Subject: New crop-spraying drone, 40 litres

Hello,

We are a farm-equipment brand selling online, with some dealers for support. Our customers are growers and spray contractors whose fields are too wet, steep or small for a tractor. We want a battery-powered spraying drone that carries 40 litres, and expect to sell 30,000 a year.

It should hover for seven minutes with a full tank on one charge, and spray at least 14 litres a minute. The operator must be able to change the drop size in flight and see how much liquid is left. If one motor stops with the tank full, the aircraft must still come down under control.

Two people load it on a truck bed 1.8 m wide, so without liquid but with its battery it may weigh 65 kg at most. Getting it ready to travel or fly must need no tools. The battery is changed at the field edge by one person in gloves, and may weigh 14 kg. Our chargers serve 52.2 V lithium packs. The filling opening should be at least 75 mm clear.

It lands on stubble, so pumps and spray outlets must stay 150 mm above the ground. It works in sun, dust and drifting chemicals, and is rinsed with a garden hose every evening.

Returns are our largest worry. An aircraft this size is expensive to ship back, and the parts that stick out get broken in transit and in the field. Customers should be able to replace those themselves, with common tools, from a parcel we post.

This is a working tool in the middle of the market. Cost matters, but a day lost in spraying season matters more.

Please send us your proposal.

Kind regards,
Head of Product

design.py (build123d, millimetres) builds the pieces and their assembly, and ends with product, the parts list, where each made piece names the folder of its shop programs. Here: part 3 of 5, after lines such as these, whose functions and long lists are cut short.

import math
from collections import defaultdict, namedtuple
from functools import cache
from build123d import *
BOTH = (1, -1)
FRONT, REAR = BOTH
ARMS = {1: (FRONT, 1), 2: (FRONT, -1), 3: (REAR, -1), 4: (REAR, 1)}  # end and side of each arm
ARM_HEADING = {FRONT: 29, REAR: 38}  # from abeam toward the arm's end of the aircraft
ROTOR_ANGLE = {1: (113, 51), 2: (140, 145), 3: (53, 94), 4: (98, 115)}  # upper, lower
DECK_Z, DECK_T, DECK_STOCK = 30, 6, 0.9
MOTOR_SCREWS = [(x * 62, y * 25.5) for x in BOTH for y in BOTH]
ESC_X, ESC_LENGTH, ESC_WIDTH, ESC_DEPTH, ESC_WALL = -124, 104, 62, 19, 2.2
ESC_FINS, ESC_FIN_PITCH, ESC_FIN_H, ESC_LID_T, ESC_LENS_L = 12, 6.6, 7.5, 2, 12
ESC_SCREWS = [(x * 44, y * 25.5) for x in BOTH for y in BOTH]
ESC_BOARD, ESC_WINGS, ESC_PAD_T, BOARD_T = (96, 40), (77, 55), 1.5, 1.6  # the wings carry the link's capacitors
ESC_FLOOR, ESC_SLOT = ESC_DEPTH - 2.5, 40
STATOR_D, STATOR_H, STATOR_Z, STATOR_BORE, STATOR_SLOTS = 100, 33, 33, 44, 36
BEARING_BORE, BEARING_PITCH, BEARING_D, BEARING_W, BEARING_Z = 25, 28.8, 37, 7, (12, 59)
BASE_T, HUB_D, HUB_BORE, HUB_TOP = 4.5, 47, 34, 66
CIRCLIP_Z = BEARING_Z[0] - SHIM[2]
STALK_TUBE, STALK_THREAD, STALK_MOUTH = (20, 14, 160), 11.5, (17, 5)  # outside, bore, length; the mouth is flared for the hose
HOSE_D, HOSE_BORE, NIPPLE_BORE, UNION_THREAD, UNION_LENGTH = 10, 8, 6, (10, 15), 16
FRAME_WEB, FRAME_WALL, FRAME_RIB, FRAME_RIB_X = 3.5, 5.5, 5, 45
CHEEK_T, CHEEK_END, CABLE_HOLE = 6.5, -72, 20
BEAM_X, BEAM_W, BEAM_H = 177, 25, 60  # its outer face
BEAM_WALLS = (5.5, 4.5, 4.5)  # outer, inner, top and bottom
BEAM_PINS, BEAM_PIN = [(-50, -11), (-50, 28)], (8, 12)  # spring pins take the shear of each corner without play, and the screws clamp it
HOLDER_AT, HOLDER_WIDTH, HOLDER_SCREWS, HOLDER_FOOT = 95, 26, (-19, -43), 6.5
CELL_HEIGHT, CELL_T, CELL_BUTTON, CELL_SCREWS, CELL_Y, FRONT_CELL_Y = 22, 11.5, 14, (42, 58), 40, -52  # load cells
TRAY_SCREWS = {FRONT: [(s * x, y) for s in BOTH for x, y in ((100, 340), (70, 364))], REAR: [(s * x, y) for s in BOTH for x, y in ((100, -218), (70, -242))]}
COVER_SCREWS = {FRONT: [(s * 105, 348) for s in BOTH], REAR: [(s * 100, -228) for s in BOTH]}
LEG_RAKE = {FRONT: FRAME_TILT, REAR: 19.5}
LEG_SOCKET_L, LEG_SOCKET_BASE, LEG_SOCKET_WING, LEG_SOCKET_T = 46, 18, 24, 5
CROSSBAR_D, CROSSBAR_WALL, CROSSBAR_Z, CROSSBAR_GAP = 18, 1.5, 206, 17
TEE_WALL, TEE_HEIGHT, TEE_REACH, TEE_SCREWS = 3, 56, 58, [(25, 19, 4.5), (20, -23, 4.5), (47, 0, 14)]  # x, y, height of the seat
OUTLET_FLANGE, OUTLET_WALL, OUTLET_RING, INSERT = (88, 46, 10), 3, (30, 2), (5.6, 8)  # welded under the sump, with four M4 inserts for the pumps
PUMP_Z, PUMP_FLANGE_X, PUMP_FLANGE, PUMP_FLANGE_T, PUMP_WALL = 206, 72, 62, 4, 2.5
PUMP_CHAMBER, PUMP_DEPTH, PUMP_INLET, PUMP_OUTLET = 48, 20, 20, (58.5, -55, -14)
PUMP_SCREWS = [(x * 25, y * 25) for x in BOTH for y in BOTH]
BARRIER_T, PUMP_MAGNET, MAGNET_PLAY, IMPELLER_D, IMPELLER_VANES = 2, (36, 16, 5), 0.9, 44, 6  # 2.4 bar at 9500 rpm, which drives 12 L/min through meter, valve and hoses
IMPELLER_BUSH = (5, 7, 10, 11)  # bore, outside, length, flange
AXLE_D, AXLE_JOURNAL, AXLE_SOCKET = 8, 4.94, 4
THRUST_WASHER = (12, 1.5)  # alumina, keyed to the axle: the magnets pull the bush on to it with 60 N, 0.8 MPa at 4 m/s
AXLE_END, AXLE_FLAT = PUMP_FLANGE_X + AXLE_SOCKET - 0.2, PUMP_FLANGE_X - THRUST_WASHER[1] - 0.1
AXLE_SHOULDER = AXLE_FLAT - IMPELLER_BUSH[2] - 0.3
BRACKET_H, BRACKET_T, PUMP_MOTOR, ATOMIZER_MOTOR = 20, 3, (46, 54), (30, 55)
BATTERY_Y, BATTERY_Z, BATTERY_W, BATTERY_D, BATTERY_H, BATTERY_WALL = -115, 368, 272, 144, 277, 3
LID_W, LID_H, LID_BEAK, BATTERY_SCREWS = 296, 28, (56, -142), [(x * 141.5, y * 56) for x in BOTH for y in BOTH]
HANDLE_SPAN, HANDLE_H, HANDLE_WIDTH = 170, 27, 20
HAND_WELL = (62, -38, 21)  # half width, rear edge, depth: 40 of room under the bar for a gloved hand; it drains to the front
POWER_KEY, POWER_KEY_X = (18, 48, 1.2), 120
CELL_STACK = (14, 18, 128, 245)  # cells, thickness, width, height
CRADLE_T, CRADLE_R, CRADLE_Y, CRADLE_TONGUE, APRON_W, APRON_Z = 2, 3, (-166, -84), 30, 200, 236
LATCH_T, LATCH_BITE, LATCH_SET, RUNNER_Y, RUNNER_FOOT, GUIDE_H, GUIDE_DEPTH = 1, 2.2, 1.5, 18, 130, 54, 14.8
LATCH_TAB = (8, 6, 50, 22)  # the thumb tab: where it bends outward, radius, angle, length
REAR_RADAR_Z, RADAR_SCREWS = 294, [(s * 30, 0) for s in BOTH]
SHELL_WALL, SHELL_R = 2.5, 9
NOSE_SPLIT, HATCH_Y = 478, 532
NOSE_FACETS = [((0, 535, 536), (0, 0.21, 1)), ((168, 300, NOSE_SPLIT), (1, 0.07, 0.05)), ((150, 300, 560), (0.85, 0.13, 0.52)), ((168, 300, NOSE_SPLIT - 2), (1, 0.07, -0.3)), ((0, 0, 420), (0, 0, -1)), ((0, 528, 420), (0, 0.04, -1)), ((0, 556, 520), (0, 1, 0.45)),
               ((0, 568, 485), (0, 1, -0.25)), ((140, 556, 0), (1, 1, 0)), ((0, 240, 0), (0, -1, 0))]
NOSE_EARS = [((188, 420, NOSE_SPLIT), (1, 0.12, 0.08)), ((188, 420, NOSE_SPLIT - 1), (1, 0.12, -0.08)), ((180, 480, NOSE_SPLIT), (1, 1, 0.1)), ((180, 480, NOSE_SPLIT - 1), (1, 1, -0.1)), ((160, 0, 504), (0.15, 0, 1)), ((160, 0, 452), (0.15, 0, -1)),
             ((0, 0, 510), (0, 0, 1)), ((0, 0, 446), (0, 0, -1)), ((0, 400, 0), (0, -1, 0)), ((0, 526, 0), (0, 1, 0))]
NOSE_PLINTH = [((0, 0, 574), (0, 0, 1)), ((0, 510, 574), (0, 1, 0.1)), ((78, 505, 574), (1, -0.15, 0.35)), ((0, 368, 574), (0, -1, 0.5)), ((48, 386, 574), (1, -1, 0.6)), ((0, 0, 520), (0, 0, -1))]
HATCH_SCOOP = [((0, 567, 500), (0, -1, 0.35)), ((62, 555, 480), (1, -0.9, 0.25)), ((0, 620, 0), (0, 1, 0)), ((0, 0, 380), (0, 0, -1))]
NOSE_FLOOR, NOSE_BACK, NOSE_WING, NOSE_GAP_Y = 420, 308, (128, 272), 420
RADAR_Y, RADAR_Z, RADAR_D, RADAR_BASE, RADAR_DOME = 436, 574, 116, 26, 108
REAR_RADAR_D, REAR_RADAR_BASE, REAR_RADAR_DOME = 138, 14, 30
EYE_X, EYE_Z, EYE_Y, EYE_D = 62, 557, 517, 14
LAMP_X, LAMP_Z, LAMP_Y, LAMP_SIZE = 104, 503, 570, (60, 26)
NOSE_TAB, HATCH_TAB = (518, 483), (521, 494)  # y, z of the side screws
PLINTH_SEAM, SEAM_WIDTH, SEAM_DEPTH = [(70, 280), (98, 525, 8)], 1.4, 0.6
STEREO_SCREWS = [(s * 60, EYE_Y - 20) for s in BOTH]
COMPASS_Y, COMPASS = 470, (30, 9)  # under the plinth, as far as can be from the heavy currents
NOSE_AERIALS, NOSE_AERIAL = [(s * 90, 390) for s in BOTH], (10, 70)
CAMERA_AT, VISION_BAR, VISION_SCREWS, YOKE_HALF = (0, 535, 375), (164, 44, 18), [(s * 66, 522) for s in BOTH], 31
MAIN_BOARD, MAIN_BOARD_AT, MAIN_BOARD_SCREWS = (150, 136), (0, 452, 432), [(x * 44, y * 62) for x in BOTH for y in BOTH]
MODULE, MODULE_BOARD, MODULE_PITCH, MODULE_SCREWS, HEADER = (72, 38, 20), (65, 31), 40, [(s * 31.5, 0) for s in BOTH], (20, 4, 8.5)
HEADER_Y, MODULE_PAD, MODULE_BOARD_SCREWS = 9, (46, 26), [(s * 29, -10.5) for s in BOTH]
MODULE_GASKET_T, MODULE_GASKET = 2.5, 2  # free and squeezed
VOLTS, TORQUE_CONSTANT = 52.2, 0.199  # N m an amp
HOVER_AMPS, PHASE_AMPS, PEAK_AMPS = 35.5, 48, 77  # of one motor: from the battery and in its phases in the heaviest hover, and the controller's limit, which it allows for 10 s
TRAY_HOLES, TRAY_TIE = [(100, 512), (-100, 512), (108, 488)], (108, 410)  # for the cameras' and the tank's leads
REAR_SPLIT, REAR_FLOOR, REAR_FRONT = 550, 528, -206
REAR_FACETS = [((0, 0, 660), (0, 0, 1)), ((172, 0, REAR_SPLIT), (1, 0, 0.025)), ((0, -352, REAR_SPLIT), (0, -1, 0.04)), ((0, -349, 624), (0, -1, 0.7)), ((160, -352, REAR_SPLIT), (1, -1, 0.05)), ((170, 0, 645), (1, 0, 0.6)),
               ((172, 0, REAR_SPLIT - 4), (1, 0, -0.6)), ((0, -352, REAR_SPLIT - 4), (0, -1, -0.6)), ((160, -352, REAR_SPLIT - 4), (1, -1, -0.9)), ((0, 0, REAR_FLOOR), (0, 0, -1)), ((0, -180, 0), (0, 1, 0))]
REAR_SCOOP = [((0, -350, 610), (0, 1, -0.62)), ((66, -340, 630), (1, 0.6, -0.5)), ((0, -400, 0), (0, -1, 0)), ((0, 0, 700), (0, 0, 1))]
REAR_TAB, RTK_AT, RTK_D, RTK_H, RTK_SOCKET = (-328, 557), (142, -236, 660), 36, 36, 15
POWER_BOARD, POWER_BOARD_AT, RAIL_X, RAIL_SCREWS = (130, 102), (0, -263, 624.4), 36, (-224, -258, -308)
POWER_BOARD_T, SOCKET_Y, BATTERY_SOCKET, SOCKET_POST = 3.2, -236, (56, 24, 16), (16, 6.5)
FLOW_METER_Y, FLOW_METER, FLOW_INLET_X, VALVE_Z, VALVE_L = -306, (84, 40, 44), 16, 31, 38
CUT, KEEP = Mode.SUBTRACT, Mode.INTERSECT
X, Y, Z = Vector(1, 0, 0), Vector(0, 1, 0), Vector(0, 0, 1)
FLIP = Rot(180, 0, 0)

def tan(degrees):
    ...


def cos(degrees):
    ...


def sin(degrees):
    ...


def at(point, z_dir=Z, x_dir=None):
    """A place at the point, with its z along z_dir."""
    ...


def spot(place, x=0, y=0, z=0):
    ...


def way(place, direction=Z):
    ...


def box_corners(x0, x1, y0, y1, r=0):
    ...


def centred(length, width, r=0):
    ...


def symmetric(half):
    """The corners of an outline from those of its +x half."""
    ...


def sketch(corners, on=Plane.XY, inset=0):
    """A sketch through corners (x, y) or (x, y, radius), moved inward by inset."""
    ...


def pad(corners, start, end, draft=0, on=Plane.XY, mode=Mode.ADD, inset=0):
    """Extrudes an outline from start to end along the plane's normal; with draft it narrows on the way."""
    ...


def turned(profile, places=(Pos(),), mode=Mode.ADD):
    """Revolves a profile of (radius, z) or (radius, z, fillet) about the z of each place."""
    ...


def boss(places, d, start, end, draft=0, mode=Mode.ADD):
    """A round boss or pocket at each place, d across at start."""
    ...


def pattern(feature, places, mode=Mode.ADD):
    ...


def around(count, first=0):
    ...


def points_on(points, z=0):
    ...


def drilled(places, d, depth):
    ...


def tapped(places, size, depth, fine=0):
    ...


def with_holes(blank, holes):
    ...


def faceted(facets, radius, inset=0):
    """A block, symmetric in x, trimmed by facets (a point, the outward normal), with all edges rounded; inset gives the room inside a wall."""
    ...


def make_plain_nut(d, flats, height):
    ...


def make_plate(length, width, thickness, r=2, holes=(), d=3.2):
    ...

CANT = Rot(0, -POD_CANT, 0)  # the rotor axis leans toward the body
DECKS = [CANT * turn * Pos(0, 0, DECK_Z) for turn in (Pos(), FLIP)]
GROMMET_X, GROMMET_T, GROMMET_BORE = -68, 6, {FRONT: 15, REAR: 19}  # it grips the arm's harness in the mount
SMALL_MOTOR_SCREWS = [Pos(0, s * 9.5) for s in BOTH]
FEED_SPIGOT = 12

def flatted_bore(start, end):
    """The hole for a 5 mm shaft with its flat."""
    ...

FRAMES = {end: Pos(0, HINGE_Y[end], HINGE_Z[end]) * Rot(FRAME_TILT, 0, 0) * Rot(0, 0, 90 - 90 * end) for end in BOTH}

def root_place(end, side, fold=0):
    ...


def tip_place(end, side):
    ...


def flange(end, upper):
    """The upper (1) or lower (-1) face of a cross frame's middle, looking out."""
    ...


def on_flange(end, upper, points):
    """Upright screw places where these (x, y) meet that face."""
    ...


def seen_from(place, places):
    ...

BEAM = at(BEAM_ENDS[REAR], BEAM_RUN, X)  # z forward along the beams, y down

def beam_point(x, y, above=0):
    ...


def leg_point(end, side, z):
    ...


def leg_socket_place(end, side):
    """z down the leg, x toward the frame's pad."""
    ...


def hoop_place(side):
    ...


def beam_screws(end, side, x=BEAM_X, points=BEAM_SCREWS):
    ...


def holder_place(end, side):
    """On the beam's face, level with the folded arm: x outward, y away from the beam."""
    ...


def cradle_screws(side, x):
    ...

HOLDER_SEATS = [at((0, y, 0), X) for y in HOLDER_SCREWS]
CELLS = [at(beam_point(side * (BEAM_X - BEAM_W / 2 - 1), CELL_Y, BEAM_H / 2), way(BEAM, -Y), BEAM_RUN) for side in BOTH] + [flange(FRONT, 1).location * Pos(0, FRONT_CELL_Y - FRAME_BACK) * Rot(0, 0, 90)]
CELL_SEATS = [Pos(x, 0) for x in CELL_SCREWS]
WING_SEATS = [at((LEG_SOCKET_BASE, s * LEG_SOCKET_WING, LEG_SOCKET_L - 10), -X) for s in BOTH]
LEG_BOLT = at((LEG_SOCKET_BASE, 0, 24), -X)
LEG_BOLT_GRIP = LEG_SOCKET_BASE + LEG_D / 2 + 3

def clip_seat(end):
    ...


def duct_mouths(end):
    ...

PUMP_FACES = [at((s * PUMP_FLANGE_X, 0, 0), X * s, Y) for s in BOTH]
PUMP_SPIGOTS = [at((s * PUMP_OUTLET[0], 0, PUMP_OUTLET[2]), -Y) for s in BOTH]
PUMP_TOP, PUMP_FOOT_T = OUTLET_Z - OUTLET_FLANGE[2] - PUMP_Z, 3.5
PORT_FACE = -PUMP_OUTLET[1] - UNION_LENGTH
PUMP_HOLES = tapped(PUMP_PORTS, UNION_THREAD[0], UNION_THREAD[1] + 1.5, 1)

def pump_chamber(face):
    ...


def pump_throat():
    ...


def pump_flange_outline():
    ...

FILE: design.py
def moulded_pump_body():
    r, pipe = PUMP_CHAMBER / 2 + PUMP_WALL, PUMP_INLET / 2 + PUMP_WALL
    with BuildPart() as body:
        for face in PUMP_FACES:
            with BuildPart():
                pad(pump_flange_outline(), 0, -PUMP_FLANGE_T - 1, on=Plane(face))
                for s in BOTH:
                    split(bisect_by=Plane(face * at((s * PUMP_SCREWS[0][0], 0, -PUMP_FLANGE_T), (-s * tan(0.7), 0, 1))))
        turned([(0, 0), (r, 0), (r, -PUMP_DEPTH - PUMP_WALL, 2), (pipe, -PUMP_DEPTH - PUMP_WALL - 1.5), (pipe, -PUMP_FLANGE_X), (0, -PUMP_FLANGE_X)], PUMP_FACES)
        boss([Pos()], 22.6, 0, PUMP_TOP)
        length, width, under = *OUTLET_FLANGE[:2], PUMP_TOP - PUMP_FOOT_T
        with BuildPart():  # the foot, and the ribs between it and the inlet pipe
            pad(symmetric([(0, under - 0.2), (width / 2, under + 0.06), (width / 2, PUMP_TOP)]), -length, length, on=Plane.YZ)
            pad(centred(2 * length, PUMP_WALL), pipe - PUMP_WALL, under + 1)
            for x in (-43, 43):
                for s in BOTH:
                    pad(box_corners(x - 1.2, x + 1.2, 4, under + 1), 0, s * 11, 0.7, Plane.XZ)
            pad(symmetric([(length / 2 + 1, -width / 2, 5), (length / 2 + 1.3, 0), (length / 2 + 1, width / 2, 5)]), 0, PUMP_TOP, mode=KEEP)
        boss(PUMP_SPIGOTS, UNION_THREAD[0] + 2 * PUMP_WALL, PORT_FACE, 0, -0.7)
        boss(PUMP_SPIGOTS, HOSE_BORE, PORT_FACE, 0, 0.6, CUT)
        add([pump_throat(), *map(pump_chamber, PUMP_FACES)], mode=CUT)
    return body.part


def make_pump_body():
    return with_holes(moulded_pump_body(), PUMP_HOLES)


def make_pump_barrier():
    with BuildPart() as barrier:
        pad(pump_flange_outline(), 0, BARRIER_T)
        boss([Pos()], 9, BARRIER_T, AXLE_SOCKET + BARRIER_T, 2)
        flatted_bore(0, AXLE_SOCKET)
        boss(points_on(PUMP_SCREWS), 3.4, 0, BARRIER_T, mode=CUT)
    return barrier.part


def make_pump_axle():
    """It stands still in both barriers; its shoulders take the impellers' thrust toward the inlet."""
    r = AXLE_JOURNAL / 2
    with BuildPart() as axle:
        turned([(0, 0), (AXLE_D / 2, 0), (AXLE_D / 2, AXLE_SHOULDER), (r, AXLE_SHOULDER), (r, AXLE_END - 0.4), (r - 0.4, AXLE_END), (0, AXLE_END)], [Pos(), FLIP])
        for s in BOTH:
            pad(box_corners(1.95, 6, -3, 3), s * AXLE_FLAT, s * AXLE_END, mode=CUT)
    return axle.part


def make_thrust_washer():
    with BuildPart() as washer:
        boss([Pos()], THRUST_WASHER[0], 0, -THRUST_WASHER[1])
        flatted_bore(0, -THRUST_WASHER[1])
    return washer.part


BUSH_SEAT = Pos(0, 0, THRUST_WASHER[1] + 0.05 - PUMP_MAGNET[2] - MAGNET_PLAY)


def make_impeller_bush():
    bore, outside, length, rim = IMPELLER_BUSH
    with BuildPart() as bush:
        turned([(bore / 2, 0), (rim / 2, 0), (rim / 2, 1), (outside / 2, 1), (outside / 2, length), (bore / 2, length)])
    return bush.part


def make_impeller():
    """It is moulded round its bush and through its magnet, which lies below z = 0."""
    hub, thick = PUMP_MAGNET[1] / 2, PUMP_MAGNET[2]
    with BuildPart() as impeller:
        seat, recess = BUSH_SEAT.position.Z + 0.3, THRUST_WASHER[0] / 2 + 0.5
        turned([(3, seat), (recess - 0.05, seat), (recess, -thick - 0.6), (hub + 1.5, -thick - 0.6), (hub + 1.6, -thick), (hub, -thick), (hub, 0), (IMPELLER_D / 2, 0), (IMPELLER_D / 2 - 0.05, 2), (5.5, 2), (5.2, 5), (3, 5)])
        add(BUSH_SEAT * make_impeller_bush(), mode=CUT)
        pattern(pad(box_corners(8, IMPELLER_D / 2 - 0.3, -1, 1), 2, PUMP_DEPTH - thick - MAGNET_PLAY - 0.9, 1, mode=Mode.PRIVATE), around(IMPELLER_VANES, 30))
    return impeller.part


def make_magnet_carrier():
    hub, thick = PUMP_MAGNET[1] / 2, PUMP_MAGNET[2]
    with BuildPart() as carrier:
        turned([(0, 0), (hub - 2.6, 0), (hub - 2.5, -thick), (hub - 0.03, -thick), (hub - 0.03, 0), (PUMP_MAGNET[0] / 2, 0), (PUMP_MAGNET[0] / 2 - 0.05, 2.5), (5.6, 2.5), (5.4, 8), (0, 8)])
        flatted_bore(0, 8)
    return carrier.part


def make_pump_bracket():
    r = PUMP_MAGNET[0] / 2 + 2.5
    with BuildPart() as bracket:
        pad(pump_flange_outline(), 0, BRACKET_T, 1)
        boss([Pos()], 2 * (r + BRACKET_T), 0, BRACKET_H, 1)
        boss([Pos()], 2 * r, 0, BRACKET_H - BRACKET_T, 1, CUT)
        boss([Pos()], 10, 0, BRACKET_H, mode=CUT)
        boss(SMALL_MOTOR_SCREWS + points_on(PUMP_SCREWS), 3.4, 0, BRACKET_H, mode=CUT)
    return bracket.part


FLOW_SCREWS = [Pos(s * 33, 0) for s in BOTH]


def make_flow_meter():
    length, width, height = FLOW_METER
    inlets = [Pos(s * FLOW_INLET_X, 0) * FLIP for s in BOTH]
    with BuildPart() as meter:
        pad(centred(length, width, 4), 0, height)
        turned(box_corners(NIPPLE_BORE / 2, 8.5, 0, FEED_SPIGOT + 4), inlets)  # push-in ports
        boss(inlets, NIPPLE_BORE, 0, -VALVE_Z, mode=CUT)
        turned([(0, 0), (6, 0), (6, -10), (4, -10), (4, FLOW_INLET_X - 5 - length / 2), (0, FLOW_INLET_X - 5 - length / 2)], [at((s * length / 2, 0, VALVE_Z), X * s) for s in BOTH], CUT)
        boss(FLOW_SCREWS, 4, 0, 8, mode=CUT)
    return meter.part


def make_solenoid_valve():
    """It flows along z; its coil stands toward +x."""
    with BuildPart() as valve:
        add(make_plain_nut(12, 17, 4))  # it locks the valve with its coil upright
        pad(centred(24, 24, 4), 5, VALVE_L)
        boss([Pos()], 12, 5, -8)
        turned(box_corners(NIPPLE_BORE / 2, 8.5, VALVE_L, VALVE_L + FEED_SPIGOT))  # push-in port
        boss([at((12, 0, VALVE_L / 2), X)], 26, 0, 32)
        boss([Pos()], NIPPLE_BORE, -8, VALVE_L, mode=CUT)
    return valve.part


# ---------------------------------------------------------------- Battery

BATTERY = Pos(0, BATTERY_Y, BATTERY_Z)
CRADLE_IN = BEAM_X - BEAM_W - CRADLE_T
LATCH_IN = CRADLE_IN - LATCH_T
LATCH_Y = sum(CRADLE_Y) / 2
RIM_T = 3


def battery_room(inset):
    return pad(centred(BATTERY_W, BATTERY_D, 12), BATTERY_H, inset, 0.8, mode=Mode.PRIVATE, inset=inset)


def make_battery_case():
    rim = BATTERY_H - RIM_T
    with BuildPart() as case:
        add(battery_room(0))
        fillet(case.edges().group_by(Axis.Z)[0], 4)
        pad(centred(LID_W, BATTERY_D + 1, 10), BATTERY_H, rim, 1)
        boss(points_on(BATTERY_SCREWS), 7.5, rim, rim - 8, 1)
        for s in BOTH:
            for y in (LATCH_Y - RUNNER_Y, LATCH_Y + RUNNER_Y):  # runners that straddle the cradle's guide
                foot, head = (box_corners(s * 131, s * reach, y - BATTERY_Y - half, y - BATTERY_Y + half) for reach, half in ((LID_W / 2 - 4.5, 1.1), (LID_W / 2 - 2, 2.5)))
                loft([sketch(foot, Plane.XY.offset(RUNNER_FOOT)), sketch(head, Plane.XY.offset(BATTERY_H))], ruled=True)
        tip = LATCH_IN + LATCH_BITE
        pad([(144, BATTERY_H), (tip, BATTERY_H), (tip - 0.1, BATTERY_H - 1.5), (LID_W / 2 - 0.5, BATTERY_H - 7), (LID_W / 2 - 2, BATTERY_H - 7)], BATTERY_Y - LATCH_Y - 7, BATTERY_Y - LATCH_Y + 7, on=Plane.XZ)  # the latch's barb
        add(battery_room(BATTERY_WALL), mode=CUT)
        boss(points_on(BATTERY_SCREWS), 2.8, BATTERY_H, rim - 8, 0.5, CUT)
    return case.part


PLUG_AT = Pos(0, SOCKET_Y - BATTERY_Y)
PLUG_SCREWS = [PLUG_AT * Pos(s * 42, 0) for s in BOTH]
PLUG_T = 3
HANDLE_SCREWS = [Pos(s * HANDLE_SPAN / 2, 0) for s in BOTH]
POWER_KEY_SEAT, KEY_SOCKET = Pos(POWER_KEY_X, 0, LID_H), Pos(88, -34, CELL_STACK[3] + 10)


def lid_body(inset):
    beak_x, beak_y = LID_BEAK
    outline = symmetric([(beak_x, beak_y, 10), (beak_x, -BATTERY_D / 2 - 0.5, 5), (LID_W / 2, -BATTERY_D / 2 - 0.5, 10), (LID_W / 2, BATTERY_D / 2 + 0.5, 10)])
    with BuildPart() as body:
        pad(outline, 0, LID_H - inset, 2, inset=inset)
        fillet(body.edges().group_by(Axis.Z)[-1], 6 - inset)
        half, rear, depth = HAND_WELL
        pad(box_corners(-half, half, rear, BATTERY_D, 10), LID_H - depth - inset, LID_H, -3, mode=CUT, inset=-inset)
    return body.part


def lid_wells():
    with BuildPart() as wells:
        turned([(0, 0), (1.9, 0), (1.95, 3), (3.7, 3), (4, LID_H + 1), (0, LID_H + 1)], points_on(BATTERY_SCREWS))
    return wells.part


def make_battery_lid():
    with BuildPart() as lid:
        add(lid_body(0))
        add(lid_body(SHELL_WALL), mode=CUT)
        with BuildPart():
            boss(points_on(BATTERY_SCREWS), 10.6, 0, LID_H, -1)
            rib = pad(centred(1.8, 2 * BATTERY_D), LID_H - 1, LID_H - 14, 0.7, mode=Mode.PRIVATE)
            pattern(rib, [screw * Pos(s * 6, 0) for screw in HANDLE_SCREWS for s in BOTH])  # they carry the handle's pull to the walls
            add(lid_body(0.5), mode=KEEP)
        boss(PLUG_SCREWS, 7, PLUG_T, LID_H - 1, -0.6)
        boss(PLUG_SCREWS, 2.8, PLUG_T, LID_H - SHELL_WALL, 0.5, CUT)
        boss(HANDLE_SCREWS, 3.8, LID_H - 4, LID_H, mode=CUT)
        add(lid_wells(), mode=CUT)
        boss([POWER_KEY_SEAT], 12, 1, -4, mode=CUT)
    return lid.part


def make_battery_handle():
    foot = HANDLE_SPAN / 2
    arch = symmetric([(foot - 20, HANDLE_H - 8, 8), (foot - 8, 0), (foot + 12, 0), (foot - 8, HANDLE_H, 14)])
    with BuildPart() as handle:
        for s in BOTH:
            pad(arch, 0, s * HANDLE_WIDTH / 2, 0.6, Plane.XZ)
        for s in BOTH:
            pad(arch, s * 3, s * HANDLE_WIDTH / 2, -1, Plane.XZ, CUT, 2.5)
        boss(HANDLE_SCREWS, 2.8, 0, 11.5, 0.5, CUT)
    return handle.part


def make_power_key():
    with BuildPart() as key:
        pad(centred(*POWER_KEY[:2], 4), 0, POWER_KEY[2])
        boss([Pos(0, -14)], 13, POWER_KEY[2], POWER_KEY[2] + 0.8, 45)
        boss([Pos(0, y) for y in range(0, 20, 6)], 3, POWER_KEY[2], POWER_KEY[2] + 0.3)  # charge lamps
    return key.part


POLE_X = 30  # where the cell stack's leads leave


def make_cell_stack():
    count, thick, wide, high = CELL_STACK
    with BuildPart() as stack:
        pattern(pad(centred(thick, wide, 4), 0, high, mode=Mode.PRIVATE), GridLocations(thick, 1, count, 1).locations)
        pad(centred(200, 100, 4), high, high + 10)  # protection board and switch
        pad(centred(4.4, 9), 0, -3.2, on=Plane(KEY_SOCKET), mode=CUT)  # JST GH socket
        pad(box_corners(-POLE_X - 14, POLE_X + 14, 27, 43, 2), high, high + 20)
    return stack.part


def make_battery_plug():
    length, width, height = BATTERY_SOCKET
    with BuildPart() as plug:
        half, rear, front = LID_BEAK[0] - SHELL_WALL - 0.11, LID_BEAK[1] + SHELL_WALL + 0.11 - PLUG_AT.position.Y, -BATTERY_D / 2 - PLUG_AT.position.Y
        pad(symmetric([(half, rear, 7.5), (half, front)]), 0, PLUG_T)  # it closes the lid's beak
        pad(centred(length - 8, width - 10, 2), 0, 4 - height)
        pad(box_corners(-34, 34, -10, 4, 2), PLUG_T, PLUG_T + 10)
        boss(seen_from(PLUG_AT, PLUG_SCREWS), 3.8, 0, PLUG_T, mode=CUT)
    return plug.part


def make_battery_socket():
    length, width, height = BATTERY_SOCKET
    with BuildPart() as socket:
        pad(centred(length, width, 3), 0, height)
        pad(centred(length - 7.8, width - 9.8, 2), 3, height, mode=CUT)
    return socket.part


APRON_Y = CRADLE_Y[1] + 8  # its rear face
REAR_RADAR = at((0, APRON_Y, REAR_RADAR_Z), -Y, X)


def cradle_side():
    """The outline in y and z of a side, above its bend, and its window."""
    (rear, front), low = CRADLE_Y, BATTERY_Z + CRADLE_R
    top = round(beam_point(0, rear).Z) + 10
    return [(rear, low), (front, low), (front, top, 6), (rear, top, 6)], box_corners(LATCH_Y - 11, LATCH_Y + 11, low + 25, BATTERY_Z + RUNNER_FOOT - 5, 8)


def latch_blank(top):
    """Outline, window and screw holes of the leaf that catches the battery's rim, from the rim's top."""
    holes = [(screw.position.Y - LATCH_Y, screw.position.Z - BATTERY_Z - BATTERY_H) for screw in cradle_screws(1, LATCH_IN)]
    half, foot, shoulder, tongue = holes[1][0] + 8, round(holes[1][1]) - 8, round(holes[0][1]) + 8, CRADLE_TONGUE / 2
    return symmetric([(half, foot, 4), (half, shoulder, 4), (tongue, shoulder, 4), (tongue, *top)]), box_corners(-9, 9, -9, 0.05, 1), holes


def make_battery_latch():
    start, radius, angle, length = LATCH_TAB
    (outline, window, holes), half, bend = latch_blank((start, 0)), CRADLE_TONGUE / 2, Pos(0, start, LATCH_T + radius)
    with BuildPart() as latch:
        pad(outline, 0, LATCH_T)
        revolve(latch.faces().sort_by(Axis.Y)[-1], Axis(bend.position, X), angle)
        pad(symmetric([(half, 0), (half, length, 6)]), -radius, -radius - LATCH_T, on=Plane(bend * Rot(angle, 0, 0)))
        pad(window, 0, LATCH_T, mode=CUT)
        with BuildSketch(), Locations(*holes):  # slots, to set the window on the barb
            SlotCenterToCenter(2 * LATCH_SET, 4.5, rotation=90)
        extrude(amount=LATCH_T, mode=CUT)
    return latch.part


GUIDE_SEATS = [at((s * CRADLE_IN, LATCH_Y, BATTERY_Z + RUNNER_FOOT), X * -s, Y * -s) for s in BOTH]  # y up
GUIDE_SCREWS = [Pos(0, y) for y in (10, 30)]


def guide_outline():
    half = RUNNER_Y - 1.4
    return symmetric([(half, 0, 3), (half - 0.4, GUIDE_H - 14, 6), (half - 8, GUIDE_H, 4)])


def make_battery_guide():
    with BuildPart() as guide:
        pad(guide_outline(), 0, GUIDE_DEPTH, 0.6)
        pad(guide_outline(), 0, GUIDE_DEPTH - SHELL_WALL, 1, mode=CUT, inset=SHELL_WALL)
        boss(GUIDE_SCREWS, 6.2, 0, GUIDE_DEPTH - 1, -1)
        boss(GUIDE_SCREWS, 2.3, 0, 9, 0.5, CUT)
    return guide.part


def cradle_apron():
    """The outline in x and z of the apron, below its bend, and its holes."""
    half, top = APRON_W / 2, BATTERY_Z - CRADLE_T - CRADLE_R
    holes = [(x, REAR_RADAR_Z, 4.5) for x, _ in RADAR_SCREWS] + [(s * (half - 12), 320, 8) for s in BOTH]  # the larger ones take the hoses' ties
    return [(-half, top), (-half, APRON_Z + 50, 20), (45 - half, APRON_Z, 20), (half - 45, APRON_Z, 20), (half, APRON_Z + 50, 20), (half, top)], holes


def make_battery_cradle():
    (rear, front), t, r, (side, window), (apron, holes) = CRADLE_Y, CRADLE_T, CRADLE_R, cradle_side(), cradle_apron()
    with BuildPart() as cradle:
        pad(symmetric([(CRADLE_IN + t, BATTERY_Z - t, r + t), (CRADLE_IN + t, BATTERY_Z + r), (CRADLE_IN, BATTERY_Z + r), (CRADLE_IN, BATTERY_Z, r)]), -rear, -front, on=Plane.XZ)
        pad([(front, BATTERY_Z), (APRON_Y + t, BATTERY_Z, r + t), (APRON_Y + t, apron[0][1]), (APRON_Y, apron[0][1]), (APRON_Y, BATTERY_Z - t, r), (front, BATTERY_Z - t)], -APRON_W / 2, APRON_W / 2, on=Plane.YZ)
        pad(apron, -APRON_Y, -APRON_Y - t, on=Plane.XZ)
        for s in BOTH:
            pad(side, s * CRADLE_IN, s * (CRADLE_IN + t), on=Plane.YZ)
            boss(cradle_screws(s, CRADLE_IN), 4.5, 1, -4, mode=CUT)
        boss([seat * screw for seat in GUIDE_SEATS for screw in GUIDE_SCREWS], 3.2, 1, -4, mode=CUT)
        pad(window, -200, 200, on=Plane.YZ, mode=CUT)
        for x, z, d in holes:
            boss([at((x, APRON_Y, z), Y)], d, -1, 4, mode=CUT)
    return cradle.part


# ---------------------------------------------------------------- Nose, rear cover and sensors


@cache
def nose_body(inset):
    with BuildPart() as bezels:
        for x in (EYE_X, -EYE_X):
            pad([(x - 14, EYE_Z - 28), (x + 14, EYE_Z - 28), (x + 11, EYE_Z + 11, 11), (x - 11, EYE_Z + 11, 11)], 13 - EYE_Y, -EYE_Y - 3, on=Plane.XZ, inset=inset)
        split(bisect_by=Plane((0, EYE_Y - inset, EYE_Z), z_dir=(0, -1, -0.05)))
    with BuildPart() as body:
        add(faceted(NOSE_FACETS, SHELL_R, inset))
        add([faceted(NOSE_EARS, 7, inset), faceted(NOSE_PLINTH, 6, inset), bezels.part])
        add(faceted(HATCH_SCOOP, 6, -inset), mode=CUT)
    return body.part


@cache
def rear_body(inset):
    with BuildPart() as body:
        add(faceted(REAR_FACETS, SHELL_R, inset))
        add(faceted(REAR_SCOOP, 5, -inset), mode=CUT)
    return body.part


@cache
def skin(body):
    return body(0) - body(SHELL_WALL)


def side_screws(facet, y, z):
    """Screw places on both side walls of a cover."""
    (px, py, pz), (nx, ny, nz) = facet
    return [at((s * (px - ((y - py) * ny + (z - pz) * nz) / nx), y, z), (s * nx, ny, nz)) for s in BOTH]


NOSE_SCREWS, HATCH_SCREWS, REAR_SCREWS = side_screws(NOSE_FACETS[1], *NOSE_TAB), side_screws(NOSE_FACETS[1], *HATCH_TAB), side_screws(REAR_FACETS[1], *REAR_TAB)
WELL_FLOOR = 3.2


def pilots(screws):
    return drilled([screw * Pos(0, 0, -SHELL_WALL) for screw in screws], 2.3, 8)

def well_places(end, upper):
    return on_flange(end, upper, (COVER_SCREWS if upper > 0 else TRAY_SCREWS)[end])


def wells(end, upper):
    """The holes down which screws reach a cross frame."""
    with BuildPart() as holes:
        turned([(0, -1.5), (2.2, -1.5), (2.3, WELL_FLOOR), (4.3, WELL_FLOOR), (5.3, 70), (0, 70)], well_places(end, upper))
    return holes.part


def add_wells(body, end, upper):
    with BuildPart() as posts:
        boss(well_places(end, upper), 12, -3, 70, -0.9)
        split(bisect_by=flange(end, upper))
        add(body(SHELL_WALL / 2), mode=KEEP)
    add(posts.part)
    add(wells(end, upper), mode=CUT)


def add_tabs(body, screws, floor, split_z):
    """Ribs of a tray that rise inside the cover and take its side screws."""
    for screw in screws:
        x, y, z = screw.position
        with BuildPart() as tab:
            pad(box_corners(x - 11, x + 11, y - 3.6, y + 3.6), floor, z + 5, 0.6)
            add(body(SHELL_WALL - 0.1), mode=KEEP)
            with BuildPart(mode=CUT):
                pad(box_corners(x - 12, x + 12, y - 5, y + 5), split_z, z + 6)
                split(bisect_by=Plane(screw).offset(-SHELL_WALL))
        add(tab.part)


def trim_nose():
    """The nose's rear edge follows the tank, and its sides clear the frame and the arms' cables."""
    wing_x, wing_y = NOSE_WING
    pad(symmetric([(200, 200), (200, wing_y), (wing_x + 8, wing_y), (wing_x - 40, NOSE_BACK)]), 400, 620, -1, mode=CUT)
    for s in BOTH:
        pad([(200, 400), (372, 400), (388, 442), (NOSE_GAP_Y - 2, 446), (NOSE_GAP_Y, NOSE_SPLIT), (NOSE_GAP_Y - 2, 510), (376, 526, 4), (200, 529)], s * 122, s * 220, on=Plane.YZ, mode=CUT)


EYES = [at((s * EYE_X, EYE_Y, EYE_Z), Y) for s in BOTH]
RADAR = Pos(0, RADAR_Y, RADAR_Z)
STEREO_SEATS, STEREO_GRIP = points_on(STEREO_SCREWS, EYE_Z + 8), RADAR_Z - EYE_Z - 8
UPPER_STEREO, COMPASS_SEAT = at((0, EYE_Y, EYE_Z), Y, X), Pos(0, COMPASS_Y, RADAR_Z - SHELL_WALL) * FLIP
NOSE_COVER_HOLES = drilled(NOSE_SCREWS + HATCH_SCREWS, 3.2, 4) + drilled(EYES, EYE_D, 12)


def plinth_seam():
    point, normal = NOSE_FACETS[0]
    roof = Plane(point, X, normal)
    outline = symmetric([(x, (y - point[1]) / roof.z_dir.Z, *r) for x, y, *r in PLINTH_SEAM])
    with BuildPart() as seam:
        pad(outline, 0.2, -SEAM_DEPTH, 20, roof)
        pad(outline, 0.2, -SEAM_DEPTH, -20, roof, CUT, SEAM_WIDTH)
    return seam.part


def moulded_nose_cover():
    with BuildPart() as cover:
        add(skin(nose_body))
        pad(box_corners(-250, 250, 200, HATCH_Y), NOSE_SPLIT, 620, mode=KEEP)
        trim_nose()
        add_wells(nose_body, FRONT, 1)
        x, y, z = HATCH_SCREWS[0].position
        with BuildPart():  # pads for the hatch's lugs
            for s in BOTH:
                pad(box_corners(s * (x - SHELL_WALL - 1), s * (x + 2), y - 4, y + 4), z - 4, z + 30, -0.6)
            add(nose_body(SHELL_WALL / 2), mode=KEEP)
        boss([RADAR * p for p in points_on(RADAR_SCREWS)], 4.4, 1, -4, mode=CUT)
        boss([RADAR], 30, 1, -4, mode=CUT)
        boss(STEREO_SEATS, 7, 0, STEREO_GRIP - 1, -1)
        boss(STEREO_SEATS, 3.5, 0, STEREO_GRIP + 1, 0.6, CUT)
        add(plinth_seam(), mode=CUT)
    return cover.part


def make_nose_cover():
    return with_holes(moulded_nose_cover(), NOSE_COVER_HOLES)


MAIN_BOARD_PLACE = Pos(*MAIN_BOARD_AT)
MAIN_BOARD_SEATS = [MAIN_BOARD_PLACE * p for p in points_on(MAIN_BOARD_SCREWS)]


def moulded_nose_tray():
    with BuildPart() as tray:
        add(skin(nose_body))
        pad(box_corners(-250, 250, 328, HATCH_Y), 400, NOSE_SPLIT, mode=KEEP)
        trim_nose()
        add_wells(nose_body, FRONT, -1)
        add_tabs(nose_body, NOSE_SCREWS, NOSE_FLOOR, NOSE_SPLIT)
        boss(MAIN_BOARD_SEATS, 6.2, 0, NOSE_FLOOR + 1 - MAIN_BOARD_AT[2], -1)
        boss(MAIN_BOARD_SEATS, 2.3, 0, -9.5, 0.5, CUT)
        boss(points_on(VISION_SCREWS, NOSE_FLOOR), 4.4, -1, 4, mode=CUT)
        boss(points_on(TRAY_HOLES, NOSE_FLOOR), CABLE_HOLE, -1, 4, mode=CUT)
        boss(points_on(NOSE_AERIALS, NOSE_FLOOR), 12.3, -1, 4, mode=CUT)
        boss([Pos(*TRAY_TIE, NOSE_FLOOR) * Pos(s * 5, 0) for s in BOTH], 5, -1, 4, mode=CUT)
    return tray.part


def make_nose_tray():
    return with_holes(moulded_nose_tray(), pilots(NOSE_SCREWS))


LAMPS = [at((s * LAMP_X, LAMP_Y, LAMP_Z), Y, X) for s in BOTH]
LAMP_DEPTH = 16


def lamp_outline(extra=0):
    return centred(LAMP_SIZE[0] + 2 * extra, LAMP_SIZE[1] + 2 * extra, LAMP_SIZE[1] / 2 + extra - 0.5)


def lamp_pockets():
    with BuildPart() as pockets:
        for lamp in LAMPS:
            pad(lamp_outline(0.05), -LAMP_DEPTH, 6, -1, Plane(lamp))
        boss(LAMPS, 14, -LAMP_DEPTH, -LAMP_DEPTH - SHELL_WALL, 1)
    return pockets.part


def knuckle_rooms():
    with BuildPart() as rooms:
        for s in BOTH:
            pad(box_corners(s * 87, s * 119, NOSE_FLOOR - 7, NOSE_FLOOR - 0.5, 1), -HATCH_Y, -HATCH_Y - 19, 2, Plane.XZ)
    return rooms.part


def moulded_nose_hatch():
    with BuildPart() as knuckles:
        for s in BOTH:
            pad(box_corners(s * 84, s * 122, NOSE_FLOOR - 10, NOSE_FLOOR + 5, 3), -HATCH_Y, -HATCH_Y - 22, 2, Plane.XZ)
        add([knuckle_rooms(), nose_body(SHELL_WALL / 2)], mode=CUT)
    with BuildPart() as hatch:
        add(skin(nose_body))
        split(bisect_by=Plane((0, HATCH_Y, 0), z_dir=Y))
        add(knuckles.part)
        for ends, mode in (((-LAMP_DEPTH - SHELL_WALL, 0), CUT), ((0, -LAMP_DEPTH - SHELL_WALL), KEEP)):  # the lamps' cups, outside and inside the wall
            with BuildPart():
                for lamp in LAMPS:
                    pad(lamp_outline(3.2), *ends, 1, Plane(lamp))
                add(nose_body(SHELL_WALL / 2), mode=mode)
        add(lamp_pockets(), mode=CUT)
        for screw in HATCH_SCREWS:  # lugs that reach back inside the cover
            x, y, z = screw.position
            with BuildPart():
                pad(box_corners(x - 11, x + 11, z - 3.45, z + 2.8), 10 - LAMP_Y, 5 - y, 0.55, Plane.XZ)
                add(nose_body(SHELL_WALL - 0.1), mode=KEEP)
                pad(box_corners(math.copysign(abs(x) - SHELL_WALL - 1.1, x), 2 * x, 400, HATCH_Y), z - 5, z + 5, mode=CUT)
    return hatch.part


def make_nose_hatch():
    return with_holes(moulded_nose_hatch(), pilots(HATCH_SCREWS))


def make_twin_lamp():
    with BuildPart() as lamp:
        pad(lamp_outline(), -LAMP_DEPTH, -1)
        turned([(0, -3), (3, -4), (3, -7), (9.5, -1), (0, -1)], [Pos(s * 16, 0) for s in BOTH], CUT)
    return lamp.part


REAR_COVER_HOLES = drilled(REAR_SCREWS, 3.2, 4)
RTK_SEATS = [Pos(s * RTK_AT[0], *RTK_AT[1:]) for s in BOTH]


def moulded_rear_cover():
    with BuildPart() as cover:
        add(skin(rear_body))
        pad(box_corners(-250, 250, -400, REAR_FRONT), REAR_SPLIT, 700, 0.6, mode=KEEP)
        pad([(-318, 540), (-312, 600, 8), (-280, 622, 8), (-190, 638), (-190, 540)], -250, 250, on=Plane.YZ, mode=CUT)  # the frame and the arms' cables pass here
        pad(box_corners(-LID_BEAK[0] - 3, LID_BEAK[0] + 3, BATTERY_Y + LID_BEAK[1] - 3, -150, 12), 640, 700, mode=CUT)
        add_wells(rear_body, REAR, 1)
        boss(RTK_SEATS, 12.3, 1, -4, mode=CUT)
    return cover.part


def make_rear_cover():
    return with_holes(moulded_rear_cover(), REAR_COVER_HOLES)


FLOW_METER_PLACE = Pos(0, FLOW_METER_Y, REAR_FLOOR + SHELL_WALL)


def moulded_rear_tray():
    with BuildPart() as tray:
        add(skin(rear_body))
        pad(symmetric([(250, -400), (250, -314), (150, -314, 4), (120, -290, 6), (120, REAR_FRONT - 2, 6)]), 500, REAR_SPLIT, 1, mode=KEEP)
        add_wells(rear_body, REAR, -1)
        add_tabs(rear_body, REAR_SCREWS, REAR_FLOOR, REAR_SPLIT)
        boss([FLOW_METER_PLACE * p for p in FLOW_SCREWS], 4.4, 1, -4, mode=CUT)
        boss([FLOW_METER_PLACE * Pos(x, y) for x, y in ((FLOW_INLET_X, 0), (-FLOW_INLET_X, 0), (0, 32))], 18, 1, -4, mode=CUT)
    return tray.part


def make_rear_tray():
    return with_holes(moulded_rear_tray(), pilots(REAR_SCREWS))


def make_board_rail():
    top, seats = POWER_BOARD_AT[2], [Pos(0, y) for y in RAIL_SCREWS]
    with BuildPart() as rail:
        pad(box_corners(-1.6, 1.6, RAIL_SCREWS[2], RAIL_SCREWS[0]), top - 2.5, top - 16, 1)
        turned([(0, top), (3.5, top), (3.6, top - 2.5), (3.35, top - 16), (0, top - 16)], seats)
        split(bisect_by=flange(REAR, 1))
        boss(seats[:2], 3.5, top, top - 16, 0.5, CUT)
        boss(seats[2:], 2.4, top, top - 16, 0.5, CUT)
    return rail.part


def dome_profile(d, height, radius, inset):
    r = d / 2 - inset
    return [(0, 0), (r, 0), (r - height * tan(2), height - inset - 1, radius - inset), (0, height - inset)]


def make_dome(d, height, radius):
    with BuildPart() as dome:
        turned(dome_profile(d, height, radius, 0))
        turned(dome_profile(d, height, radius, 2), mode=CUT)
    return dome.part


def make_front_dome():
    return make_dome(RADAR_D, RADAR_DOME, 6)


def make_rear_dome():
    return make_dome(REAR_RADAR_D, REAR_RADAR_DOME, 18)


def make_radar(d, base, array):
    with BuildPart() as radar:
        turned([(0, 0), (d / 2, 0), (d / 2, base), (d / 2 - 2.05, base), (d / 2 - 2.25, base + 5), (0, base + 5)])
        pad(centred(d - 40, 16, 3), base, base + array)
        boss(points_on(RADAR_SCREWS), 4, 0, 8, mode=CUT)
    return radar.part


def make_rtk_antenna():
    with BuildPart() as antenna:
        turned([(0, -RTK_SOCKET), (3.15, -RTK_SOCKET), (3.15, -10), (6, -10), (6, 0), (RTK_D / 2, 0), (RTK_D / 2 - 1, 10), (RTK_D / 2 - 3, 12), (RTK_D / 2 - 4, RTK_H, 4), (0, RTK_H)])
    return antenna.part


def make_upper_stereo():
    """Its lenses look along +z."""
    with BuildPart() as stereo:
        pad(centred(2 * EYE_X + 16, 16, 6), -28, -12)
        turned([(0, -12), (EYE_D / 2 - 0.05, -12), (EYE_D / 2 - 0.05, -0.5), (4.5, -0.5), (4, -2.5), (0, -1.5)], [Pos(s * EYE_X, 0) for s in BOTH])
        boss(seen_from(UPPER_STEREO, STEREO_SEATS), 3, 0, -8, mode=CUT)
    return stereo.part


def make_compass():
    with BuildPart() as compass:
        turned([(0, 0), (COMPASS[0] / 2, 0), (COMPASS[0] / 2, COMPASS[1], 2), (0, COMPASS[1])])
    return compass.part


def make_nose_aerial():
    r, length = NOSE_AERIAL[0] / 2, NOSE_AERIAL[1]
    with BuildPart() as aerial:
        turned([(0, 10), (6, 10), (6, 0), (8, 0), (8, -3, 1), (r, -6), (r - 0.5, -length, 4), (0, -length)])
    return aerial.part


YOKE_SCREWS = [Pos(s * 20, 0) for s in BOTH]
VISION_PLACE = Pos(0, CAMERA_AT[1], NOSE_FLOOR)


def make_lower_stereo():
    length, width, height = VISION_BAR
    with BuildPart() as stereo:
        pad([(-width / 2, 0), (width / 2, 0), (width / 2, -5, 2), (width / 2 - 9, -height, 2), (-width / 2, -height, 2)], -length / 2, length / 2, on=Plane.YZ)
        boss([at((s * 40, width / 2 - 4.5, -11.5), (0, 13, -9)) for s in BOTH], 10, 1, -2, mode=CUT)
        boss(seen_from(VISION_PLACE, points_on(VISION_SCREWS, NOSE_FLOOR)), 4, 0, -8, mode=CUT)
        boss(YOKE_SCREWS, 3, -height, 8 - height, mode=CUT)
    return stereo.part


YOKE_TOP, YOKE_T = NOSE_FLOOR - VISION_BAR[2] - CAMERA_AT[2], 3
GIMBAL_SCREWS = [at((YOKE_HALF + YOKE_T, s * 7, 0), X) for s in BOTH]
YOKE_HOLES = drilled(GIMBAL_SCREWS + [Pos(0, 0, YOKE_TOP) * p for p in YOKE_SCREWS], 3.3, 4) + drilled([at((-YOKE_HALF - YOKE_T, 0, 0), -X)], 10.2, 4)


def moulded_camera_yoke():
    with BuildPart() as yoke:
        for s in BOTH:
            pad(symmetric([(YOKE_HALF, YOKE_TOP - YOKE_T, 3), (YOKE_HALF, -16), (YOKE_HALF + YOKE_T, -16), (YOKE_HALF + YOKE_T, YOKE_TOP, 6)]), 0, s * 14, 0.5, Plane.XZ)
        pad([(-13, 40), (-13, -13, 13), (13, -13, 13), (13, 40)], -50, 50, on=Plane.YZ, mode=KEEP)
    return yoke.part


def make_camera_yoke():
    return with_holes(moulded_camera_yoke(), YOKE_HOLES)


def make_gimbal_stator():
    with BuildPart() as stator:
        boss([at((0, 0, 0), X)], 26, YOKE_HALF - 7, YOKE_HALF)
        boss([at((0, 0, 0), X)], 6.1, YOKE_HALF - 7, YOKE_HALF - 1, mode=CUT)
        boss(GIMBAL_SCREWS, 3, 0, -YOKE_T - 6, mode=CUT)
    return stator.part


def make_gimbal_rotor():
    with BuildPart() as rotor:
        turned([(0, 17), (13, 17), (13, YOKE_HALF - 7.1), (3, YOKE_HALF - 7.1), (3, YOKE_HALF - 1.1), (0, YOKE_HALF - 1.1)], [at((0, 0, 0), X)])
    return rotor.part


def make_camera():
    with BuildPart() as camera:
        pad(centred(28, 28, 7), -17, 17, on=Plane.YZ)
        turned([(0, 0), (12, 0), (12, 19), (9, 19), (8, 17), (0, 18.5)], [at((0, 0, 0), Y)])
        boss([at((0, 0, 0), -X)], 10, 0, YOKE_HALF + YOKE_T)
    return camera.part


POWER_BOARD_HOLES = [(s * RAIL_X, y - POWER_BOARD_AT[1]) for s in BOTH for y in RAIL_SCREWS]


def make_power_board():
    posts = points_on([(s * SOCKET_POST[0], SOCKET_Y - POWER_BOARD_AT[1]) for s in BOTH], POWER_BOARD_T)
    return with_holes(make_plate(*POWER_BOARD, POWER_BOARD_T, 3, POWER_BOARD_HOLES), drilled(posts, SOCKET_POST[1], 4))


MODULES = [Pos(0, k * MODULE_PITCH, BOARD_T) for k in (-1, 0, 1)]
MAIN_BOARD_HOLES = MAIN_BOARD_SCREWS + [(x, module.position.Y) for module in MODULES for x, _ in MODULE_SCREWS]


def make_distribution_board():
    return make_plate(*MAIN_BOARD, BOARD_T, 3, MAIN_BOARD_HOLES)


def make_module_board():
    """It is notched for the case's posts."""
    x, y, notch = MODULE_BOARD[0] / 2, MODULE_BOARD[1] / 2, MODULE_SCREWS[0][0] - 4.5
    with BuildPart() as board:
        pad(symmetric([(x, -y, 2), (x, -4.8, 1), (notch, -4.8, 2), (notch, 4.8, 2), (x, 4.8, 1), (x, y, 2)]), 0, BOARD_T)
        boss(points_on(MODULE_BOARD_SCREWS), 3.2, 0, BOARD_T, mode=CUT)
    return board.part


def make_module_gasket():
    length, width, _ = MODULE
    with BuildPart() as gasket:
        add(make_plate(length, width, MODULE_GASKET_T, 4, MODULE_SCREWS))
        pad(centred(2 * MODULE_SCREWS[0][0] - 7, width - 5, 2), 0, MODULE_GASKET_T, mode=CUT)
    return gasket.part


def make_module_socket():
    length, width, height = HEADER
    with BuildPart() as socket:
        pad(centred(length, width), 0, height)
        pad(centred(length - 1.8, width - 1.7), 2, height, mode=CUT)
    return socket.part


def make_module_header():
    length, width, height = HEADER
    body = MODULE_GASKET + MODULE_BOARD_PLACE.position.Z - BOARD_T - height
    with BuildPart() as header:
        pad(centred(length, width), 0, body)
        pad(centred(length - 1.9, width - 1.8), body, body + 6)
    return header.part


MODULE_BOARD_PLACE = Pos(0, 0, MODULE[2] - 2 - ESC_PAD_T) * FLIP
MODULE_BOARD_SEATS = [MODULE_BOARD_PLACE * p for p in points_on(MODULE_BOARD_SCREWS)]
MODULE_HOLES = tapped([p * FLIP for p in points_on(MODULE_SCREWS)], 3, 8) + tapped(MODULE_BOARD_SEATS, 3, 5)


def cast_module_case():
    length, width, height = MODULE
    with BuildPart() as case:
        pad(centred(length, width, 4), 0, height, 1.2)
        pad(centred(length, width, 4), 0, height - 2, 2.2, mode=CUT, inset=1.8)
        for x, _ in MODULE_SCREWS:
            pad(box_corners(x - 4, x + 4, -4.2, 4.2, 2), height - 1, 0, 2.2)
        boss(MODULE_BOARD_SEATS, 6.5, 0, -ESC_PAD_T - 1, -3)
        boss(MODULE_BOARD_SEATS, 7, -ESC_PAD_T - 1, -ESC_PAD_T - 7, 3)
        pattern(pad(centred(2, width - 6, 0.8), height, height + 5, 3, mode=Mode.PRIVATE), GridLocations(5.5, 1, 9, 1).locations)
    return case.part


def make_module_case():
    return with_holes(cast_module_case(), MODULE_HOLES)


# ---------------------------------------------------------------- Assembly

PLACES, BODIES, FASTENERS = defaultdict(list), defaultdict(list, frame=[]), {}
JOINS, JOINTS, STOPS, LOOPS, SPRINGS, BENDS, DRIVES = [], [], [], [], [], [], []
SCREW_NAMES = {"ISO4762": "Cap screw M", "ISO7380": "Button screw M", "TAPPING": "Tapping screw "}
CAP, BUTTON, TAPPING = SCREW_NAMES
HERE = (Pos(),)
CROSS_FRAMES, BEAMS = {FRONT: "Front frame-1", REAR: "Rear frame-1"}, {1: "Right beam-1", -1: "Left beam-1"}


def up(z):
    return Pos(0, 0, z)


def listed(vector):
    return [round(v, 5) + 0 for v in vector]


def line(place, sense=1):
    return {"at": listed(spot(place)), "axis": listed(way(place) * sense)}


class Stage:
    """Steps of assembly, with places given in the stage's own axes."""

    def __init__(self, place=Pos(), body="frame", steps=None):
        self.place, self.body, self.steps = place, body, [] if steps is None else steps

    def within(self, place, body=None):
        """The same steps, seen from another place."""
        return Stage(self.place * place, body or self.body, self.steps)

    def aside(self, place=Pos(), body=None):
        """A sub-assembly, to be fitted later."""
        return Stage(self.place * place, body or self.body)

    def copy(self, piece, place, body=None):
        PLACES[piece].append(self.place * place)
        BODIES[body or self.body].append(name := f"{piece}-{len(PLACES[piece])}")
        return name

    def step(self, names, place, out):
        moves = [way(self.place * place, move) for move in (out if isinstance(out, list) else [out])]
        self.steps.append({"put": names} | ({"path": [listed(m) for m in moves]} if moves[1:] else {"from": listed(moves[0].normalized()), "travel": round(moves[0].length)}))

    def put(self, piece, places=HERE, out=Z * 60, body=None, **joins):
        """Copies of a piece, each of which leaves its place by the moves of out."""
        names = []
        for place in [places] if isinstance(places, Location) else places:
            names.append(self.copy(piece, place, body))
            self.step(names[-1:], place, out)
            JOINS.extend([names[-1], other, kind] for kind, other in joins.items())
        return names if names[1:] else names[0]

    def unit(self, fixed, moving, body, place=Pos(), out=Z * 60):
        names = [self.copy(fixed, place), self.copy(moving, place, body)]
        self.step(names, place, out)
        return names

    def screws(self, standard, d, length, places, seat=0, nut=None):
        """Screws whose heads bear at seat; lock nuts, if any, bear at nut."""
        size = f"{d}x{length}"  # those in tapped metal carry a patch of thread locker
        FASTENERS[piece := SCREW_NAMES[standard] + size] = f"{standard} {'M' * (standard != TAPPING)}{size}"
        self.put(piece, [place * up(seat) for place in places], Z * (length + 4))
        if nut is not None:
            self.nuts(d, [place * up(nut) * FLIP for place in places])

    def nuts(self, d, places):
        FASTENERS[piece := f"Lock nut M{d}"] = f"ISO10511 M{d}"
        self.put(piece, places, Z * 12)

    def fit(self, name, stage, out):
        self.steps.append({"group": name, "steps": stage.steps})
        Stage(stage.place, steps=self.steps).step([f"@{name}"], Pos(), out)

    def hinge(self, name, place=Pos(), sense=1, **words):
        """A joint on this stage's body; the body that it moves has the same name."""
        JOINTS.append({"name": name, "type": "hinge", "on": self.body, "moves": name, **line(self.place * place, sense), **words})
        return name


def drive(joint, parts, rated, peak, rpm):
    DRIVES.append({"joint": joint, "by": list(parts), "rated": rated, "peak": peak, "speed": 6 * rpm})


def assemble_gear(craft):
    for side, name in zip(BOTH, ("right", "left")):
        gear, sockets = craft.aside(), [leg_socket_place(end, side) for end in BOTH]
        hoop = gear.put("Landing hoop", hoop_place(side))
        gear.put("Leg plug", sockets, Z * -40, glue=hoop)
        gear.put("Leg socket", sockets, Z * -60, glue=hoop)
        craft.fit(f"{name} gear", gear, [Y * -25, Z * -150])
        craft.screws(CAP, 5, 12, [socket * seat for socket in sockets for seat in WING_SEATS], LEG_SOCKET_T)
        craft.screws(CAP, 5, 40, [socket * LEG_BOLT for socket in sockets], LEG_BOLT_GRIP)
    for end in BOTH:
        facing = Vector(0, cos(LEG_RAKE[end]), end * sin(LEG_RAKE[end]))
        tees = [at(leg_point(end, side, CROSSBAR_Z), facing * side, X * -side) for side in BOTH]
        halves = [("Tee clamp", Z * 40), ("Tee back", Z * -40)]
        for tee, (piece, out) in zip(tees, halves):
            craft.put(piece, tee, out)
        craft.put("Crossbar", at((0, *tuple(tees[0].position)[1:]), X, facing), X * -40)
        for tee, (piece, out) in zip(tees, halves[::-1]):
            craft.put(piece, tee, out)
            for (x, y, seat), length in zip(TEE_SCREWS, (16, 16, 35)):
                craft.screws(CAP, 4, length, [tee * Pos(x, y)], seat, -seat)


def assemble_frame(craft):
    craft.put("Rear frame", FRAMES[REAR])
    craft.put("Right beam", BEAM, Z * 80)
    craft.put("Left beam", BEAM, Z * 80)
    craft.put("Front frame", FRAMES[FRONT], Y * 80)
    craft.screws(CAP, 5, 12, [p for end in BOTH for side in BOTH for p in beam_screws(end, side)], CHEEK_T)
    for end, side in ARMS.values():
        pins = craft.put("Frame pin", beam_screws(end, side, BEAM_X - BEAM_WALLS[0], BEAM_PINS), Z * 20, press=CROSS_FRAMES[end])
        JOINS.extend([pin, BEAMS[side], "press"] for pin in pins)
    assemble_gear(craft)
    for end in BOTH:
        craft.put("Duct grommet", [FRAMES[end] * mouth * FLIP * up(FRAME_WEB) for mouth in duct_mouths(end)], press=CROSS_FRAMES[end])
    for end, side in ARMS.values():
        craft.put(f"Cable clip {GROMMET_BORE[end]}", root_place(end, side, ARM_HEADING[end]) * clip_seat(end), X * 70, snap=CROSS_FRAMES[end])
        craft.put("Arm holder", holder_place(end, side), X * 30)
        craft.screws(BUTTON, 4, 12, [holder_place(end, side) * seat for seat in HOLDER_SEATS], HOLDER_FOOT)
    craft.put("Load cell", CELLS)
    craft.screws(BUTTON, 4, 16, [cell * seat for cell in CELLS for seat in CELL_SEATS], CELL_T)
    cradle = craft.aside()
    cradle.put("Battery cradle")
    cradle.put("Battery guide", GUIDE_SEATS, Z * 20)
    cradle.screws(TAPPING, 2.9, 9.5, [seat * screw * FLIP for seat in GUIDE_SEATS for screw in GUIDE_SCREWS], CRADLE_T)
    radar = cradle.put("Rear radar", REAR_RADAR)
    cradle.put("Rear dome", REAR_RADAR * up(REAR_RADAR_BASE), glue=radar)
    cradle.screws(BUTTON, 4, 8, [REAR_RADAR * p * FLIP for p in points_on(RADAR_SCREWS)], CRADLE_T)
    craft.fit("cradle", cradle, Z * -200)
    craft.put("Battery latch", at((LATCH_IN, LATCH_Y, BATTERY_Z + BATTERY_H), X, Y), Z * -20)  # on one side only: a thumb frees it while the other hand lifts
    craft.screws(BUTTON, 4, 8, cradle_screws(1, LATCH_IN))
    craft.screws(BUTTON, 4, 6, cradle_screws(-1, CRADLE_IN))


ESC_BOARD_PLACE = up(ESC_LID_T + ESC_FLOOR - ESC_PAD_T) * FLIP


def assemble_controller(tip, seat):
    unit, middle = tip.aside(seat), ESC_DEPTH / 2
    case = unit.put("Controller case", up(ESC_LID_T))
    gap_pad = unit.put("Thermal pad", ESC_BOARD_PLACE * FLIP, Z * -30, glue=case)
    circuit = unit.aside()
    board = circuit.put("Controller board", ESC_BOARD_PLACE, glue=gap_pad)
    circuit.put("Controller socket", up(ESC_LID_T), Z * -20, solder=board, glue=case)
    unit.fit(case.replace("Controller case-", "circuit "), circuit, Z * -30)
    unit.put("Lamp lens", at((middle * tan(1.2) - ESC_LENGTH / 2, 0, ESC_LID_T + middle), (-1, 0, tan(1.2)), Y), glue=case)
    unit.put("Controller lid", out=Z * -30, glue=case)  # on a bead of silicone
    tip.fit(case.replace("Controller case-", "controller "), unit, Z * 60)
    tip.screws(CAP, 3, 30, [seat * p for p in points_on(ESC_SCREWS)], ESC_LID_T + ESC_DEPTH)


ROTORS = [(n, level) for n in ARMS for level in (0, 1)]


def rotor_name(n, level):
    return f"{('upper', 'lower')[level]} rotor {n}"


def rotor_sense(n, level):
    """1 if it turns counter-clockwise, seen from above."""
    return 1 if (n + level) % 2 else -1


def rotor_plane(n):
    return at(spot(pod := tip_place(*ARMS[n]) * CANT), way(pod), X)


def rotor_place(n, level):
    """On the motor's seat, x along the blades."""
    return rotor_plane(n) * Rot(0, 0, ROTOR_ANGLE[n][level]) * Rot(180 * level, 0, 0) * up(DECK_Z)


def assemble_motor(tip, n, level):
    name = Stage(body=tip.body).hinge(rotor_name(n, level), rotor_plane(n), rotor_sense(n, level))
    motor, rotor = tip.aside(DECKS[level]), Stage(rotor_place(n, level), name)
    bell = rotor.put("Motor bell")
    shaft = rotor.put("Motor shaft", out=Z * 90, press=bell)
    magnets = rotor.put("Magnet ring", up(STATOR_Z), Z * -40, glue=bell)
    base = motor.put("Motor base")
    for z, out in zip(BEARING_Z, (Z * -30, Z * 30)):
        outer, inner = motor.unit("Bearing outer ring", "Bearing inner ring", name, up(z), out)
        JOINS.extend([[outer, base, "press"], [inner, shaft, "press"]])
    stator = motor.put("Stator", up(STATOR_Z), glue=base)
    motor.fit(f"{name} bell", rotor, Z * 80)
    motor.put("Shaft shim", up(CIRCLIP_Z), Z * -30, name)
    motor.put("Circlip", up(CIRCLIP_Z - 1.2), Z * -30, name, snap=shaft)
    tip.fit(f"{name} motor", motor, Z * (30, STALK_TUBE[2])[level])
    tip.screws(CAP, 5, 10, [DECKS[level] * p for p in points_on(MOTOR_SCREWS)], BASE_T)
    drive(name, (stator, magnets), 15, round(TORQUE_CONSTANT * PEAK_AMPS, 1), 2500)
